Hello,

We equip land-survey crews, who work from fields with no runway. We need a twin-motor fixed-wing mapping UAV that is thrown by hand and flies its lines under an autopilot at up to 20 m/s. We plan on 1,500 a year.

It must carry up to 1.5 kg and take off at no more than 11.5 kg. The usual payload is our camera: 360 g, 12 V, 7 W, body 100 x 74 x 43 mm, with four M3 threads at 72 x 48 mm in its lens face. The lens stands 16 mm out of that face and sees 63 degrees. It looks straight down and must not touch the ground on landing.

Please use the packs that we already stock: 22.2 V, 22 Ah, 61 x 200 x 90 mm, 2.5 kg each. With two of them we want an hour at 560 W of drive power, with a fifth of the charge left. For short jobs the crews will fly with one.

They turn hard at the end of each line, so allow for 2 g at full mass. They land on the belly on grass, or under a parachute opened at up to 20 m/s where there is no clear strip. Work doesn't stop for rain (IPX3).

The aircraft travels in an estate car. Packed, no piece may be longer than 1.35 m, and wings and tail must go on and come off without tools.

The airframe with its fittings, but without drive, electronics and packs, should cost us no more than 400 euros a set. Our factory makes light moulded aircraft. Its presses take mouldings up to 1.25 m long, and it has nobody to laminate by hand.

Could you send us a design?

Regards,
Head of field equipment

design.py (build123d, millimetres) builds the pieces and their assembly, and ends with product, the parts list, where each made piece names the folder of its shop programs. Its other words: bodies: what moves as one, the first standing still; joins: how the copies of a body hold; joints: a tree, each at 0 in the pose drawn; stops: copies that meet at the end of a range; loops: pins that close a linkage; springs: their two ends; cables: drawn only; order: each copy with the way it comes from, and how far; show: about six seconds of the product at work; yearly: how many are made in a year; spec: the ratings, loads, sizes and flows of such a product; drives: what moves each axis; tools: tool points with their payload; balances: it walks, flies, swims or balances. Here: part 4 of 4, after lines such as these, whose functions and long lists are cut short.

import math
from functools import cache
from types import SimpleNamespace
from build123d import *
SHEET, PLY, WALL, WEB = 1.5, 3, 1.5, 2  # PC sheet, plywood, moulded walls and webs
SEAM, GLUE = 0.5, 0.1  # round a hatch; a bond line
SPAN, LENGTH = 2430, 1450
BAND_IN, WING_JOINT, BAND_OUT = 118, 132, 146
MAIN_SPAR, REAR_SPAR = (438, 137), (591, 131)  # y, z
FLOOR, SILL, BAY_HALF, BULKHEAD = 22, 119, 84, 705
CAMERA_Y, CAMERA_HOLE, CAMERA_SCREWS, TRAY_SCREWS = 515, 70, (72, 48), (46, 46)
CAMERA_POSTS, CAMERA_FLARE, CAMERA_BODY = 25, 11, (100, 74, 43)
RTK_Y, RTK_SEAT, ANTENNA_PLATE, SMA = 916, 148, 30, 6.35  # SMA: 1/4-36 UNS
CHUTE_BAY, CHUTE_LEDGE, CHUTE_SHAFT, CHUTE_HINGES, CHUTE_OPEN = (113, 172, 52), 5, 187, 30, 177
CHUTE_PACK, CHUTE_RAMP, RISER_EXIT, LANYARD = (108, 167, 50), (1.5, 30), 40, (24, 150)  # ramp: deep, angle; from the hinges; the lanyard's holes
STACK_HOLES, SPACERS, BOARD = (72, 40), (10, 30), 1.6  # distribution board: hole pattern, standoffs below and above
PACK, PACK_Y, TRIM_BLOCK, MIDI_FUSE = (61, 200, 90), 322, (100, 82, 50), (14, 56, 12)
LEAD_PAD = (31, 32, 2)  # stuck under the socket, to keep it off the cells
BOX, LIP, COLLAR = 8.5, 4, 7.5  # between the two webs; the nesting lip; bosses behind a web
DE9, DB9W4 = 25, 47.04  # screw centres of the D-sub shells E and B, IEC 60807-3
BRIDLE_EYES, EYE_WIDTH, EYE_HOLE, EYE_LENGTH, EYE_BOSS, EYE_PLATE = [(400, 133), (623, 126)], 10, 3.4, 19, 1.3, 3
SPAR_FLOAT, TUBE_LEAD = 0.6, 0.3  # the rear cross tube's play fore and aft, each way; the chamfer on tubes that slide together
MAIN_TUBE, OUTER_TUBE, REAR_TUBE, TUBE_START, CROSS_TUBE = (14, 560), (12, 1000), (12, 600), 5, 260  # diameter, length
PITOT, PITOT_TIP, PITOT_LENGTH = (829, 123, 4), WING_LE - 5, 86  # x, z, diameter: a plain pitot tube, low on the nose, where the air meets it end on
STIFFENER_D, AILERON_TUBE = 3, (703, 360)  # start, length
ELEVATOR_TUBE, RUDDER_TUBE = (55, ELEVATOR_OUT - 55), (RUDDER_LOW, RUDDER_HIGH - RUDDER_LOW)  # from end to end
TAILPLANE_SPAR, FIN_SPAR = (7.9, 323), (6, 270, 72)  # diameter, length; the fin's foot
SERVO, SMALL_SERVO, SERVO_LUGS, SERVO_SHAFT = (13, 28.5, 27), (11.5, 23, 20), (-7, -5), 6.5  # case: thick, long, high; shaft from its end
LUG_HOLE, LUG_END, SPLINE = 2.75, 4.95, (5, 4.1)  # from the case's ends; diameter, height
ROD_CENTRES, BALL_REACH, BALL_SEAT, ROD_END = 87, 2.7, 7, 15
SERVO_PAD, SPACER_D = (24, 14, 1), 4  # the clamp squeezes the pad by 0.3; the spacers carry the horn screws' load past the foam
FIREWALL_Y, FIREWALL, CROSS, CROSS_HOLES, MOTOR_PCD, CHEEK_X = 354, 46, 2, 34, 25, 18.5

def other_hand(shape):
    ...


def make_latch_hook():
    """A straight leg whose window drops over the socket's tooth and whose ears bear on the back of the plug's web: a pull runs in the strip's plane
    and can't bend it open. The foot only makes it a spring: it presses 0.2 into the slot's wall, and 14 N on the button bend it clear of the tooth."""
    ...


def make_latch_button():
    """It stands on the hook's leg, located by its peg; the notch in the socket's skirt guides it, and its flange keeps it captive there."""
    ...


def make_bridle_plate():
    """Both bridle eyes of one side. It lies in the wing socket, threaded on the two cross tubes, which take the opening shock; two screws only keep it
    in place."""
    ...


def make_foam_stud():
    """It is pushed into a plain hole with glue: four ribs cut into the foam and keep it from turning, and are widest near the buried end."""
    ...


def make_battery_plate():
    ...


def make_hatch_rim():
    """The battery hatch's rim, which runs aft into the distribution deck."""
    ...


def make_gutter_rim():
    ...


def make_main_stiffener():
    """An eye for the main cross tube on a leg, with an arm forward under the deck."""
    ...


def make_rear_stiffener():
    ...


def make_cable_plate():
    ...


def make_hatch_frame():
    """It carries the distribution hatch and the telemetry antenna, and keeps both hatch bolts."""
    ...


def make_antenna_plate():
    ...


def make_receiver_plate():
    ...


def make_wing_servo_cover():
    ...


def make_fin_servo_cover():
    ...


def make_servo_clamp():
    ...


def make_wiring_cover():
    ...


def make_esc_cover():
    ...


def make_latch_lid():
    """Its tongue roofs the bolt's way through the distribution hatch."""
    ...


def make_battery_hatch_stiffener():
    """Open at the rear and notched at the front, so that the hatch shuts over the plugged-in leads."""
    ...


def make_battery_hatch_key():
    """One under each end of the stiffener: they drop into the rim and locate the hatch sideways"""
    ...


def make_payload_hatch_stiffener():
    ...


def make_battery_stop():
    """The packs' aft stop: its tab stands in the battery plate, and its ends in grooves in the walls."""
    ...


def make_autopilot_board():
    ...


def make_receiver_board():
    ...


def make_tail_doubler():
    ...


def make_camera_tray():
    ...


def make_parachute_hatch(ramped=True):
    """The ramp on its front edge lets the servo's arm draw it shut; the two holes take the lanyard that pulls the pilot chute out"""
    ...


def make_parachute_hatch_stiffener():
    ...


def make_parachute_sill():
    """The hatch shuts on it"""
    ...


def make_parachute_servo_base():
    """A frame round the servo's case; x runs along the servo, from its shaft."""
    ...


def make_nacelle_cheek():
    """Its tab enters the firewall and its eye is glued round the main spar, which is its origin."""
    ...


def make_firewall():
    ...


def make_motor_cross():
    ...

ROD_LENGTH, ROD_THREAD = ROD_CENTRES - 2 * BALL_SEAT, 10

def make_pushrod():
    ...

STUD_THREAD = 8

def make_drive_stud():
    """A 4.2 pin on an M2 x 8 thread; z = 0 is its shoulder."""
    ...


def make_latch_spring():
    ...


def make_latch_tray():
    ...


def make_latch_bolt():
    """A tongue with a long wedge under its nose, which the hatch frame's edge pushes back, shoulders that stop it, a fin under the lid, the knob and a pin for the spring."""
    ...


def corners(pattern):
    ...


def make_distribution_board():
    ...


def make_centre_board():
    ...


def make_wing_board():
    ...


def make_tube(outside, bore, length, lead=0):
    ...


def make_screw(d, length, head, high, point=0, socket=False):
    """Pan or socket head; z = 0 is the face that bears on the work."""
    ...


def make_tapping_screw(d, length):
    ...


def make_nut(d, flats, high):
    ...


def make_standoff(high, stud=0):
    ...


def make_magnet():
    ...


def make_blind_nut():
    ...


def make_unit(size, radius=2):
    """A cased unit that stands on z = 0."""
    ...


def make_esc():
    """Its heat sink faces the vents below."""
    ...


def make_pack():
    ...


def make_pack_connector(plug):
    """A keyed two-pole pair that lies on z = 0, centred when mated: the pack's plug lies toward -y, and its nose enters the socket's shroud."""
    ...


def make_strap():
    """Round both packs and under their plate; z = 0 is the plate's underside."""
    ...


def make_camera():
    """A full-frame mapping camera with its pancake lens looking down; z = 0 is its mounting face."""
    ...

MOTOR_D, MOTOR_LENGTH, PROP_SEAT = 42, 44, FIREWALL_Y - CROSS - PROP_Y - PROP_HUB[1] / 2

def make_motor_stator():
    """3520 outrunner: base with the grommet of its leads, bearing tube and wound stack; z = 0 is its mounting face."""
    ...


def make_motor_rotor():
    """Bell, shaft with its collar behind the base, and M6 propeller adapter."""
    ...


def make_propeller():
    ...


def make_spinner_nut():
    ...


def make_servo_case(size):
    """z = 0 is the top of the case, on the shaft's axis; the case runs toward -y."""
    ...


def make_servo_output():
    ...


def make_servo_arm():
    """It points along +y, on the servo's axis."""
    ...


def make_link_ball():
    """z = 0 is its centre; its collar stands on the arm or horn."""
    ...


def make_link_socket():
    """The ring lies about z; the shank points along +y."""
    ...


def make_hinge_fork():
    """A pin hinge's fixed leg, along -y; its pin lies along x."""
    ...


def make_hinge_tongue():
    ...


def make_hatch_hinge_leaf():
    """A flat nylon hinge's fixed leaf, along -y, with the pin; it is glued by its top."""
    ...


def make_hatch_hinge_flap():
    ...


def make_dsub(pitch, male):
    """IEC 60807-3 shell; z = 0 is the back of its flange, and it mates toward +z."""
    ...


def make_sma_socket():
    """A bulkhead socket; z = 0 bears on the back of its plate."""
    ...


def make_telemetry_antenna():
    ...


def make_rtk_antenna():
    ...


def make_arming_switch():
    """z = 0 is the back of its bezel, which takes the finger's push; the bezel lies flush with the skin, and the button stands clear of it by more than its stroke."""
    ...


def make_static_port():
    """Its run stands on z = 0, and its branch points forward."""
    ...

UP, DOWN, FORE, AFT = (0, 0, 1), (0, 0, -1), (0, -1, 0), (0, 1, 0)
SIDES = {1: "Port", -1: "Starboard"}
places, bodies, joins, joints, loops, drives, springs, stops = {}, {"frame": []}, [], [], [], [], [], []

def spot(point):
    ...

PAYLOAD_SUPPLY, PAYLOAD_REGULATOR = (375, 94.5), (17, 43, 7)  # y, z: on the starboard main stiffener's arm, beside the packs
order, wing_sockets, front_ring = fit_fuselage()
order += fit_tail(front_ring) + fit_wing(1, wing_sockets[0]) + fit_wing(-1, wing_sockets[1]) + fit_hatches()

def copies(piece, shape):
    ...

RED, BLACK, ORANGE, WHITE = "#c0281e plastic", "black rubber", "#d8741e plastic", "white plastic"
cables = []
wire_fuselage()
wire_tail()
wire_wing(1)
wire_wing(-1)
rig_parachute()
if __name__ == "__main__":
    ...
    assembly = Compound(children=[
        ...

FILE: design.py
        *copies("Latch button", make_latch_button()),  # Latch button
        *copies("Foam stud", make_foam_stud()),  # Foam stud
        *copies("Latch tray", make_latch_tray()),  # Latch tray
        *copies("Latch bolt", make_latch_bolt()),  # Latch bolt
        *copies("Latch lid", make_latch_lid()),  # Latch lid
        *copies("Battery plate", make_battery_plate()),  # Battery plate
        *copies("Hatch rim", make_hatch_rim()),  # Hatch rim
        *copies("Gutter rim", make_gutter_rim()),  # Gutter rim
        *copies("Main stiffener", make_main_stiffener()),  # Main stiffener
        *copies("Rear stiffener", make_rear_stiffener()),  # Rear stiffener
        *copies("Cable plate", make_cable_plate()),  # Cable plate
        *copies("Hatch frame", make_hatch_frame()),  # Hatch frame
        *copies("Antenna plate", make_antenna_plate()),  # Antenna plate
        *copies("Receiver plate", make_receiver_plate()),  # Receiver plate
        *copies("Wing servo cover", make_wing_servo_cover()),  # Wing servo cover
        *copies("Fin servo cover", make_fin_servo_cover()),  # Fin servo cover
        *copies("Servo clamp", make_servo_clamp()),  # Servo clamp
        *copies("Wiring cover", make_wiring_cover()),  # Wiring cover
        *copies("ESC cover", make_esc_cover()),  # ESC cover
        *copies("Battery hatch stiffener", make_battery_hatch_stiffener()),  # Battery hatch stiffener
        *copies("Battery hatch key", make_battery_hatch_key()),  # Battery hatch key
        *copies("Payload hatch stiffener", make_payload_hatch_stiffener()),  # Payload hatch stiffener
        *copies("Battery stop", make_battery_stop()),  # Battery stop
        *copies("Autopilot board", make_autopilot_board()),  # Autopilot board
        *copies("Receiver board", make_receiver_board()),  # Receiver board
        *copies("Tail doubler", make_tail_doubler()),  # Tail doubler
        *copies("Camera tray", make_camera_tray()),  # Camera tray
        *copies("Parachute hatch", make_parachute_hatch()),  # Parachute hatch
        *copies("Parachute hatch stiffener", make_parachute_hatch_stiffener()),  # Parachute hatch stiffener
        *copies("Parachute servo base", make_parachute_servo_base()),  # Parachute servo base
        *copies("Parachute sill", make_parachute_sill()),  # Parachute sill
        *copies("Nacelle cheek", make_nacelle_cheek()),  # Nacelle cheek
        *copies("Firewall", make_firewall()),  # Firewall
        *copies("Motor cross", make_motor_cross()),  # Motor cross
        *copies("Latch hook", make_latch_hook()),  # Latch hook
        *copies("Bridle plate", make_bridle_plate()),  # Bridle plate
        *copies("Latch spring", make_latch_spring()),  # Latch spring
        *copies("Distribution board", make_distribution_board()),  # Distribution board

        *copies("Centre board", make_centre_board()),  # Centre board
        *copies("Wing board", make_wing_board()),  # Wing board
        *copies("Pushrod", make_pushrod()),  # Pushrod
        *copies("Drive stud", make_drive_stud()),  # Drive stud
        *copies("Main wing tube", make_tube(13.9, 12, MAIN_TUBE[1], TUBE_LEAD)),  # Main wing tube
        *copies("Outer wing tube", make_tube(11.9, 10, OUTER_TUBE[1])),  # Outer wing tube
        *copies("Rear wing tube", make_tube(11.9, 10, REAR_TUBE[1], TUBE_LEAD)),  # Rear wing tube
        *copies("Main cross tube", make_tube(16, 14, CROSS_TUBE, TUBE_LEAD)),  # Main cross tube
        *copies("Rear cross tube", make_tube(14, 12, CROSS_TUBE, TUBE_LEAD)),  # Rear cross tube
        *copies("Tail socket tube", make_tube(16, 14, 120, TUBE_LEAD)),  # Tail socket tube
        *copies("Tail tube", make_tube(13.9, 12, 250, TUBE_LEAD)),  # Tail tube
        *copies("Tailplane joiner", make_tube(10, 8, 97.4, TUBE_LEAD)),  # Tailplane joiner
        *copies("Tailplane spar", make_tube(TAILPLANE_SPAR[0], 6, TAILPLANE_SPAR[1], TUBE_LEAD)),  # Tailplane spar
        *copies("Fin spar", make_tube(FIN_SPAR[0], 4, FIN_SPAR[1], TUBE_LEAD)),  # Fin spar
        *copies("Aileron tube", make_tube(3, 2, AILERON_TUBE[1])),  # Aileron tube
        *copies("Elevator tube", make_tube(3, 2, ELEVATOR_TUBE[1])),  # Elevator tube
        *copies("Rudder tube", make_tube(3, 2, RUDDER_TUBE[1])),  # Rudder tube
        *copies("Motor stator", make_motor_stator()),  # Motor stator
        *copies("Port motor rotor", make_motor_rotor()),  # Port motor rotor
        *copies("Starboard motor rotor", make_motor_rotor()),  # Starboard motor rotor
        *copies("Port propeller", make_propeller()),  # Port propeller
        *copies("Starboard propeller", other_hand(make_propeller())),  # Starboard propeller
        *copies("Port spinner nut", make_spinner_nut()),  # Port spinner nut
        *copies("Starboard spinner nut", make_spinner_nut()),  # Starboard spinner nut
        *copies("ESC", make_esc()),  # ESC
        *copies("Servo case", make_servo_case(SERVO)),  # Servo case
        *copies("Servo output", make_servo_output()),  # Servo output
        *copies("Parachute servo case", make_servo_case(SMALL_SERVO)),  # Parachute servo case
        *copies("Parachute servo output", make_servo_output()),  # Parachute servo output
        *copies("Servo arm", make_servo_arm()),  # Servo arm
        *copies("Link ball", make_link_ball()),  # Link ball
        *copies("Link socket", make_link_socket()),  # Link socket
        *copies("Hinge fork", make_hinge_fork()),  # Hinge fork
        *copies("Hinge tongue", make_hinge_tongue()),  # Hinge tongue
        *copies("Hatch hinge leaf", make_hatch_hinge_leaf()),  # Hatch hinge leaf
        *copies("Hatch hinge flap", make_hatch_hinge_flap()),  # Hatch hinge flap
        *copies("D-sub 9 socket", make_dsub(DE9, False)),  # D-sub 9 socket
        *copies("D-sub 9 plug", make_dsub(DE9, True)),  # D-sub 9 plug
        *copies("D-sub 9W4 socket", make_dsub(DB9W4, False)),  # D-sub 9W4 socket
        *copies("D-sub 9W4 plug", make_dsub(DB9W4, True)),  # D-sub 9W4 plug
        *copies("Battery pack", make_pack()),  # Battery pack
        *copies("Pack fuse", make_unit(MIDI_FUSE)),  # Pack fuse
        *copies("Pack plug", make_pack_connector(True)),  # Pack plug
        *copies("Pack socket", make_pack_connector(False)),  # Pack socket
        *copies("Motor fuse", make_unit(MIDI_FUSE)),  # Motor fuse
        *copies("Lead pad", make_unit(LEAD_PAD, 2)),  # Lead pad
        *copies("Servo pad", make_unit(SERVO_PAD, 1)),  # Servo pad
        *copies("Aileron horn spacer", make_tube(SPACER_D, 2.2, 10)),  # Aileron horn spacer
        *copies("Rudder horn spacer", make_tube(SPACER_D, 2.2, 6)),  # Rudder horn spacer
        *copies("Battery strap", make_strap()),  # Battery strap
        *copies("Regulator 12 V", make_unit(PAYLOAD_REGULATOR, 1)),  # Regulator 12 V
        *copies("Regulator 6 V", make_unit((33, 55, 13))),  # Regulator 6 V
        *copies("Regulator 5 V", make_unit((11, 30, 7), 1)),  # Regulator 5 V
        *copies("Autopilot", make_unit((40, 56, 15))),  # Autopilot
        *copies("Satellite receiver", make_unit((46, 46, 14), 8)),  # Satellite receiver
        *copies("Telemetry radio", make_unit((28, 50, 12))),  # Telemetry radio
        *copies("Airspeed sensor", make_unit((22, 18, 9), 1)),  # Airspeed sensor
        *copies("Pitot tube", make_tube(PITOT[2] - GLUE, 2, PITOT_LENGTH)),  # Pitot tube
        *copies("Static port", make_static_port()),  # Static port
        *copies("Arming switch", make_arming_switch()),  # Arming switch
        *copies("SMA socket", make_sma_socket()),  # SMA socket
        *copies("SMA nut", make_nut(SMA, 8, 2)),  # SMA nut
        *copies("Telemetry antenna", make_telemetry_antenna()),  # Telemetry antenna
        *copies("RTK antenna", make_rtk_antenna()),  # RTK antenna
        *copies("Camera", make_camera()),  # Camera
        *copies("Parachute", make_unit(CHUTE_PACK, 12)),  # Parachute
        *copies("Short standoff", make_standoff(SPACERS[0])),  # Short standoff
        *copies("Long standoff", make_standoff(SPACERS[1], 6)),  # Long standoff
        *copies("Camera post", make_standoff(CAMERA_POSTS, 6)),  # Camera post
        *copies("Blind nut", make_blind_nut()),  # Blind nut
        *copies("Magnet", make_magnet()),  # Magnet
        *copies("Stud screw", make_tapping_screw(2.6, 8)),  # Stud screw
        *copies("Tray screw", make_tapping_screw(2.6, 10)),  # Tray screw
        *copies("Box screw", make_tapping_screw(2.6, 6.5)),  # Box screw
        *copies("Holder screw", make_tapping_screw(2, 8)),  # Holder screw
        *copies("Aileron horn screw", make_tapping_screw(2, 16)),  # Aileron horn screw
        *copies("Rudder horn screw", make_tapping_screw(2, 12)),  # Rudder horn screw
        *copies("Arm screw", make_screw(2, 6, 4, 1.6)),  # Arm screw
        *copies("Lug screw", make_screw(2, 8, 4, 1.6)),  # Lug screw
        *copies("Link screw", make_screw(2, 10, 4, 1.6)),  # Link screw
        *copies("Standoff screw", make_screw(3, 6, 5.6, 2.4)),  # Standoff screw
        *copies("Long screw", make_screw(3, 8, 5.6, 2.4)),  # Long screw
        *copies("Motor screw", make_screw(3, 6, 5.5, 3, socket=True)),  # Motor screw
        *copies("Cross screw", make_screw(3, 10, 5.5, 3, socket=True)),  # Cross screw
        *copies("Nylon screw", make_screw(3, 6, 5.6, 2)),  # Nylon screw
        *copies("Plain nut", make_nut(2, 4, 1.6)),  # Plain nut
        *copies("Lock nut", make_nut(2, 4, 2.2)),  # Lock nut
    ])

EPO, EVA = ("foam", "#e6e8f0 plastic"), ("foam", "black rubber")
NYLON, GREY_ASA, GREY_PC, BLACK_PC = ("PA6", "black plastic"), ("ASA", "#9a9da4 plastic"), ("PC", "#9a9da4 plastic"), ("PC", "black plastic")
BIRCH, FR4, BRASS = ("plywood", "birch"), ("FR4", "green plastic"), ("brass C360", "brass")
ALLOY, BLACK_ALLOY = ("aluminium 6061-T6", "aluminium"), ("aluminium 6061-T6", "black anodised")
SPRING_STRIP, STAINLESS = ("stainless spring steel 301", "stainless steel"), ("stainless steel 304", "stainless steel")
MOTOR = "brushless outrunner motor 3520, 500 rpm/V, 22.2 V, 280 W rated, 1750 W peak"
PACK_COUPLING = "two-pole anti-spark connector, 8 mm contacts, 150 A continuous"
CONTROL_SERVO, LATCH_SERVO = "waterproof digital metal-gear servo 6 V 0.31 N m", "waterproof micro servo 6 V 0.2 N m"


def made(name, stuff, **more):
    return {name: {"folder": name.lower().replace(" ", "_"), "material": stuff[0], "finish": stuff[1], **more}}


def unit(name, grams, finish="black plastic", **more):
    return {"bought": name, "grams": grams, "finish": finish, **more}


def carbon(outside, bore, length):
    """A tube that slides in another is ground 0.1 under its name's size."""
    return unit(f"carbon tube {outside} x {bore} x {length}", round(math.pi / 4 * (outside ** 2 - bore ** 2) * length * 0.0015, 1), "#1c1c1e plastic", material="carbon fibre")


def thread(d, pitch, start, end, male=True, at=(0, 0)):
    return {"male": male, "d": d, "pitch": pitch, "from": [*at, start], "to": [*at, end]}


product = {
    "name": "Twin-motor fixed-wing mapping UAV, 2430 span",
    "yearly": 1500,
    "pieces": {
        **made("Port fuselage", EPO),
        **made("Starboard fuselage", EPO),
        **made("Battery hatch", EPO),
        **made("Distribution hatch", EPO),
        **made("Payload hatch", EPO),
        **made("Receiver hatch", EPO),
        **made("Port cone", EPO),
        **made("Starboard cone", EPO),
        **made("Fin", EPO),
        **made("Rudder", EPO),
        **made("Tailplane", EPO),
        **made("Elevator", EPO),
        **made("Port wing", EPO),
        **made("Starboard wing", EPO),
        **made("Port aileron", EPO),
        **made("Starboard aileron", EPO),
        **made("Nacelle", EPO),
        **made("Spar cover", EPO),
        **made("Trim block", EPO),
        **made("Port belly pad", EVA),
        **made("Starboard belly pad", EVA),
        **made("Grip ridge", (EVA[0], ORANGE)),
        **made("Port wing socket", NYLON),
        **made("Starboard wing socket", NYLON),
        **made("Port wing root", NYLON),
        **made("Starboard wing root", NYLON),
        **made("Port tailplane socket", NYLON),
        **made("Starboard tailplane socket", NYLON),
        **made("Port tailplane root", NYLON),
        **made("Starboard tailplane root", NYLON),
        **made("Front ring", NYLON),
        **made("Rear ring", NYLON),
        **made("Drive horn", NYLON),
        **made("Control horn", NYLON),
        **made("Horn plate", NYLON),
        **made("Servo base", NYLON),
        **made("Latch button", NYLON),
        **made("Foam stud", NYLON),
        **made("Latch tray", GREY_ASA),
        **made("Latch bolt", GREY_ASA),
        **made("Latch lid", GREY_PC),
        **made("Battery plate", GREY_PC),
        **made("Hatch rim", BLACK_PC),
        **made("Gutter rim", BLACK_PC),
        **made("Main stiffener", BLACK_PC),
        **made("Rear stiffener", BLACK_PC),
        **made("Cable plate", BLACK_PC),
        **made("Hatch frame", BLACK_PC),
        **made("Antenna plate", BLACK_PC),
        **made("Receiver plate", BLACK_PC),
        **made("Wing servo cover", BLACK_PC),
        **made("Fin servo cover", BLACK_PC),
        **made("Servo clamp", BLACK_PC),
        **made("Wiring cover", BLACK_PC),
        **made("ESC cover", BLACK_PC),
        **made("Battery hatch stiffener", BIRCH),
        **made("Battery hatch key", BIRCH),
        **made("Payload hatch stiffener", BIRCH),
        **made("Battery stop", BIRCH),
        **made("Autopilot board", BIRCH),
        **made("Receiver board", BIRCH),
        **made("Tail doubler", BIRCH),
        **made("Camera tray", BIRCH),
        **made("Parachute hatch", BIRCH),
        **made("Parachute hatch stiffener", BIRCH),
        **made("Parachute servo base", BIRCH),
        **made("Parachute sill", BIRCH),
        **made("Nacelle cheek", BIRCH),
        **made("Firewall", BIRCH),
        **made("Motor cross", BLACK_ALLOY),
        **made("Latch hook", SPRING_STRIP, flexible=True),
        **made("Bridle plate", ALLOY),
        **made("Latch spring", STAINLESS),
        **made("Distribution board", FR4),
        **made("Centre board", FR4),
        **made("Wing board", FR4),
        **made("Pushrod", STAINLESS, threads=[thread(2, 0.4, 0, ROD_THREAD), thread(2, 0.4, ROD_LENGTH, ROD_LENGTH - ROD_THREAD)]),
        **made("Drive stud", BRASS, threads=[thread(2, 0.4, -1, -STUD_THREAD)]),
        "Main wing tube": carbon(14, 12, MAIN_TUBE[1]),
        "Outer wing tube": carbon(12, 10, OUTER_TUBE[1]),
        "Rear wing tube": carbon(12, 10, REAR_TUBE[1]),
        "Main cross tube": carbon(16, 14, CROSS_TUBE),
        "Rear cross tube": carbon(14, 12, CROSS_TUBE),
        "Tail socket tube": carbon(16, 14, 120),
        "Tail tube": carbon(14, 12, 250),
        "Tailplane joiner": carbon(10, 8, 97.4),
        "Tailplane spar": carbon(8, 6, TAILPLANE_SPAR[1]),
        "Fin spar": carbon(6, 4, FIN_SPAR[1]),
        "Aileron tube": carbon(3, 2, AILERON_TUBE[1]),
        "Elevator tube": carbon(3, 2, ELEVATOR_TUBE[1]),
        "Rudder tube": carbon(3, 2, RUDDER_TUBE[1]),
        "Motor stator": unit(MOTOR, 125, material="aluminium", threads=[thread(3, 0.5, 0, 6, False, at) for at in corners((MOTOR_PCD / math.sqrt(2),) * 2)]),
        "Port motor rotor": unit(MOTOR, 82, material="aluminium", threads=[thread(6, 1, PROP_SEAT + 23, PROP_SEAT + 9) | {"left": True}]),
        "Starboard motor rotor": unit(MOTOR, 82, material="aluminium", threads=[thread(6, 1, PROP_SEAT + 23, PROP_SEAT + 9)]),
        "Port propeller": unit("propeller 15 x 10 inch, left-hand", 45),
        "Starboard propeller": unit("propeller 15 x 10 inch, right-hand", 45),
        "Port spinner nut": unit("spinner nut M6, left-hand thread", 6, material="aluminium", threads=[thread(6, 1, 0, 12.5, False) | {"left": True}]),
        "Starboard spinner nut": unit("spinner nut M6", 6, material="aluminium", threads=[thread(6, 1, 0, 12.5, False)]),
        "ESC": unit("brushless speed controller 6S 100 A, coated against water", 85),
        "Servo case": unit(CONTROL_SERVO, 21),
        "Servo output": unit(CONTROL_SERVO, 2, "brass", material="brass", threads=[thread(2, 0.4, SPLINE[1], -1, False)]),
        "Parachute servo case": unit(LATCH_SERVO, 10.5),
        "Parachute servo output": unit(LATCH_SERVO, 1.5, "brass", material="brass", threads=[thread(2, 0.4, SPLINE[1], -1, False)]),
        "Servo arm": unit("servo arm 18 mm, splined", 0.5),
        "Link ball": unit("ball link M2", 0.4, "brass", material="brass"),
        "Link socket": unit("ball link M2", 0.3, material="nylon", threads=[{"male": False, "d": 2, "pitch": 0.4, "from": [0, ROD_END, 0], "to": [0, BALL_SEAT - 1.2, 0]}]),
        "Hinge fork": unit("nylon pin hinge 2.5 x 32", 0.1, "white plastic"),
        "Hinge tongue": unit("nylon pin hinge 2.5 x 32", 0.1, "white plastic"),
        "Hatch hinge leaf": unit("flat nylon hinge 16 x 30", 0.3, "white plastic"),
        "Hatch hinge flap": unit("flat nylon hinge 16 x 30", 0.3, "white plastic"),
        "D-sub 9 socket": unit("D-sub 9 connector, female, 5 A a pin", 6, "zinc steel", material="steel"),
        "D-sub 9 plug": unit("D-sub 9 connector, male, 5 A a pin", 6, "zinc steel", material="steel"),
        "D-sub 9W4 socket": unit("D-sub 9W4 connector, female, four power contacts 40 A, two for each pole", 22, "zinc steel", material="steel"),
        "D-sub 9W4 plug": unit("D-sub 9W4 connector, male, four power contacts 40 A, two for each pole", 22, "zinc steel", material="steel"),
        "Battery pack": unit("lithium-polymer pack 6S 22.2 V 22 Ah with balance lead and thermistor", 2500, "dark grey plastic"),
        "Pack fuse": unit("MIDI fuse 125 A 32 V, bolted into the lead and sleeved", 15),
        "Pack plug": unit(PACK_COUPLING, 16),
        "Pack socket": unit(PACK_COUPLING, 18),
        "Motor fuse": unit("MIDI fuse 60 A 32 V, bolted into the lead and sleeved", 15),
        "Lead pad": unit("self-adhesive EVA pad 32 x 31 x 2", 0.3, "black rubber", material="foam"),
        "Servo pad": unit("self-adhesive EVA pad 24 x 14 x 1", 0.1, "black rubber", material="foam"),
        "Aileron horn spacer": unit("nylon spacer 4 x 2.2 x 10", 0.1, material="nylon"),
        "Rudder horn spacer": unit("nylon spacer 4 x 2.2 x 6", 0.1, material="nylon"),
        "Battery strap": unit("hook-and-loop strap 20 x 500", 8, material="webbing", flexible=True),
        "Regulator 12 V": unit("switching regulator 12 V 3 A", 12, "#2a4f9a plastic"),
        "Regulator 6 V": unit("switching regulator 6 V 10 A", 57, "#2a4f9a plastic"),
        "Regulator 5 V": unit("switching regulator 5 V 3 A", 8, "#2a4f9a plastic"),
        "Autopilot": unit("autopilot with inertial unit, barometer and RTK receiver, 5 V 3 W", 60, "#d8641e plastic"),
        "Satellite receiver": unit("GNSS receiver with compass, 5 V 0.5 W", 32),
        "Telemetry radio": unit("telemetry radio 900 MHz, 5 V 1 W", 25, "aluminium"),
        "Airspeed sensor": unit("airspeed sensor, differential pressure, 5 V", 5),
        "Pitot tube": unit("plain pitot tube 4 x 86", 3, "aluminium", material="aluminium"),
        "Static port": unit("nylon hose tee 4 x 14, bore 1.2", 0.2, "white plastic", material="nylon"),
        "Arming switch": unit("arming push switch 8 mm, raised button, 1 mm stroke", 3, "dark grey plastic"),
        "SMA socket": unit("SMA bulkhead socket", 3, "brass", material="brass", threads=[thread(SMA, 0.706, 10, 0)]),
        "SMA nut": unit("SMA nut 1/4-36", 0.4, "brass", material="brass", threads=[thread(SMA, 0.706, 0, 2, False)]),
        "Telemetry antenna": unit("whip antenna 900 MHz, SMA", 20, threads=[thread(SMA, 0.706, 0, 8, False)]),
        "RTK antenna": unit("helical GNSS antenna, SMA", 19, threads=[thread(SMA, 0.706, 2, 10, False)]),
        "Camera": unit("full-frame mapping camera with 35 mm lens, 12 V 7 W", 360, threads=[thread(3, 0.5, 0, 7, False, at) for at in corners(CAMERA_SCREWS)]),
        "Parachute": unit("packed parachute for 8 kg, in its bag with a pilot chute", 300, "#e0561c fabric", material="fabric"),
        "Short standoff": unit("nylon standoff M3 x 10", 0.3, material="nylon", threads=[thread(3, 0.5, 0, SPACERS[0], False)]),
        "Long standoff": unit("nylon standoff M3 x 30 with stud", 0.9, material="nylon", threads=[thread(3, 0.5, 0, -6), thread(3, 0.5, SPACERS[1], SPACERS[1] - 8, False)]),
        "Camera post": unit("aluminium standoff M3 x 25 with stud", 1.7, "aluminium", material="aluminium",
                            threads=[thread(3, 0.5, 0, -6), thread(3, 0.5, CAMERA_POSTS, CAMERA_POSTS - 8, False)]),
        "Blind nut": unit("blind nut M3", 0.7, "zinc steel", material="steel", threads=[thread(3, 0.5, -5.5, 0.8, False)]),
        "Magnet": {"bought": "MAGNET 6x2"},
        "Stud screw": {"bought": "TAPPING 2.6x8"},
        "Tray screw": {"bought": "TAPPING 2.6x10"},
        "Box screw": {"bought": "TAPPING 2.6x6.5"},
        "Holder screw": {"bought": "TAPPING 2x8"},
        "Aileron horn screw": {"bought": "TAPPING 2x16"},
        "Rudder horn screw": {"bought": "TAPPING 2x12"},
        "Arm screw": {"bought": "ISO7045 M2x6"},
        "Lug screw": {"bought": "ISO7045 M2x8"},
        "Link screw": {"bought": "ISO7045 M2x10"},
        "Standoff screw": {"bought": "ISO7045 M3x6"},
        "Long screw": {"bought": "ISO7045 M3x8"},
        "Motor screw": {"bought": "ISO4762 M3x6", "finish": "blackened steel"},
        "Cross screw": {"bought": "ISO4762 M3x10", "finish": "blackened steel"},
        "Nylon screw": unit("nylon pan-head screw M3 x 6", 0.1, material="nylon", threads=[thread(3, 0.5, 0, -6)]),
        "Plain nut": {"bought": "ISO4032 M2"},
        "Lock nut": {"bought": "ISO10511 M2"},
    },
    "bodies": bodies,
    "joins": joins,
    "joints": joints,
    "loops": loops,
    "stops": stops,
    "springs": springs,
    "drives": drives,
    "tools": [{"on": "Camera tray-1", "at": spot((0, CAMERA_Y, FLOOR + PLY + CAMERA_POSTS + CAMERA_BODY[2] / 2)), "payload_kg": 1.5}],
    "balances": True,
    "cables": cables,
    "order": order,
    "show": [
        {"move": {"port propeller": 720, "starboard propeller": 720, "port elevator": 20, "starboard elevator": 20}, "seconds": 1.2, "steady": True},
        {"move": {"port propeller": 1800, "starboard propeller": 1800, "port elevator": 0, "starboard elevator": 0,
                  "port aileron": 22, "starboard aileron": -28, "rudder": -22}, "seconds": 1.4, "steady": True},
        {"move": {"port propeller": 2880, "starboard propeller": 2880, "port aileron": -28, "starboard aileron": 22, "rudder": 22,
                  "port elevator": -20, "starboard elevator": -20}, "seconds": 1.4, "steady": True},
        {"move": {"port propeller": 3240, "starboard propeller": 3240, "port aileron": 0, "starboard aileron": 0, "rudder": 0,
                  "port elevator": 0, "starboard elevator": 0}, "seconds": 1},
        {"move": {"parachute latch": 90}, "seconds": 0.5},
        {"move": {"parachute hatch": CHUTE_OPEN}, "seconds": 0.5},
        {"move": {"parachute": 120}, "seconds": 0.5},
    ],
    # loads: each motor's static thrust, each wing's lift in a 2 g turn, and the canopy opening at 20 m/s, which the two front eyes take
    "spec": {"grams": 11500, "size": [SPAN, LENGTH, None], "volts": 22.2, "watts": 560, "ip": 3,
             "loads": [*({"on": f"Motor cross-{k}", "newtons": 53, "way": list(FORE)} for k in (1, 2)),
                       *({"on": f"Main wing tube-{k}", "newtons": 113, "way": list(UP), "at": spot((side * 550, *MAIN_SPAR))} for k, side in enumerate(SIDES, 1)),
                       *({"on": f"Bridle plate-{k}", "newtons": 625, "way": [0, 0.866, 0.5],
                          "at": spot((side * (WING_JOINT - BOX + EYE_BOSS + EYE_PLATE / 2), BRIDLE_EYES[0][0], BRIDLE_EYES[0][1] + EYE_LENGTH))} for k, side in enumerate(SIDES, 1))]},
}
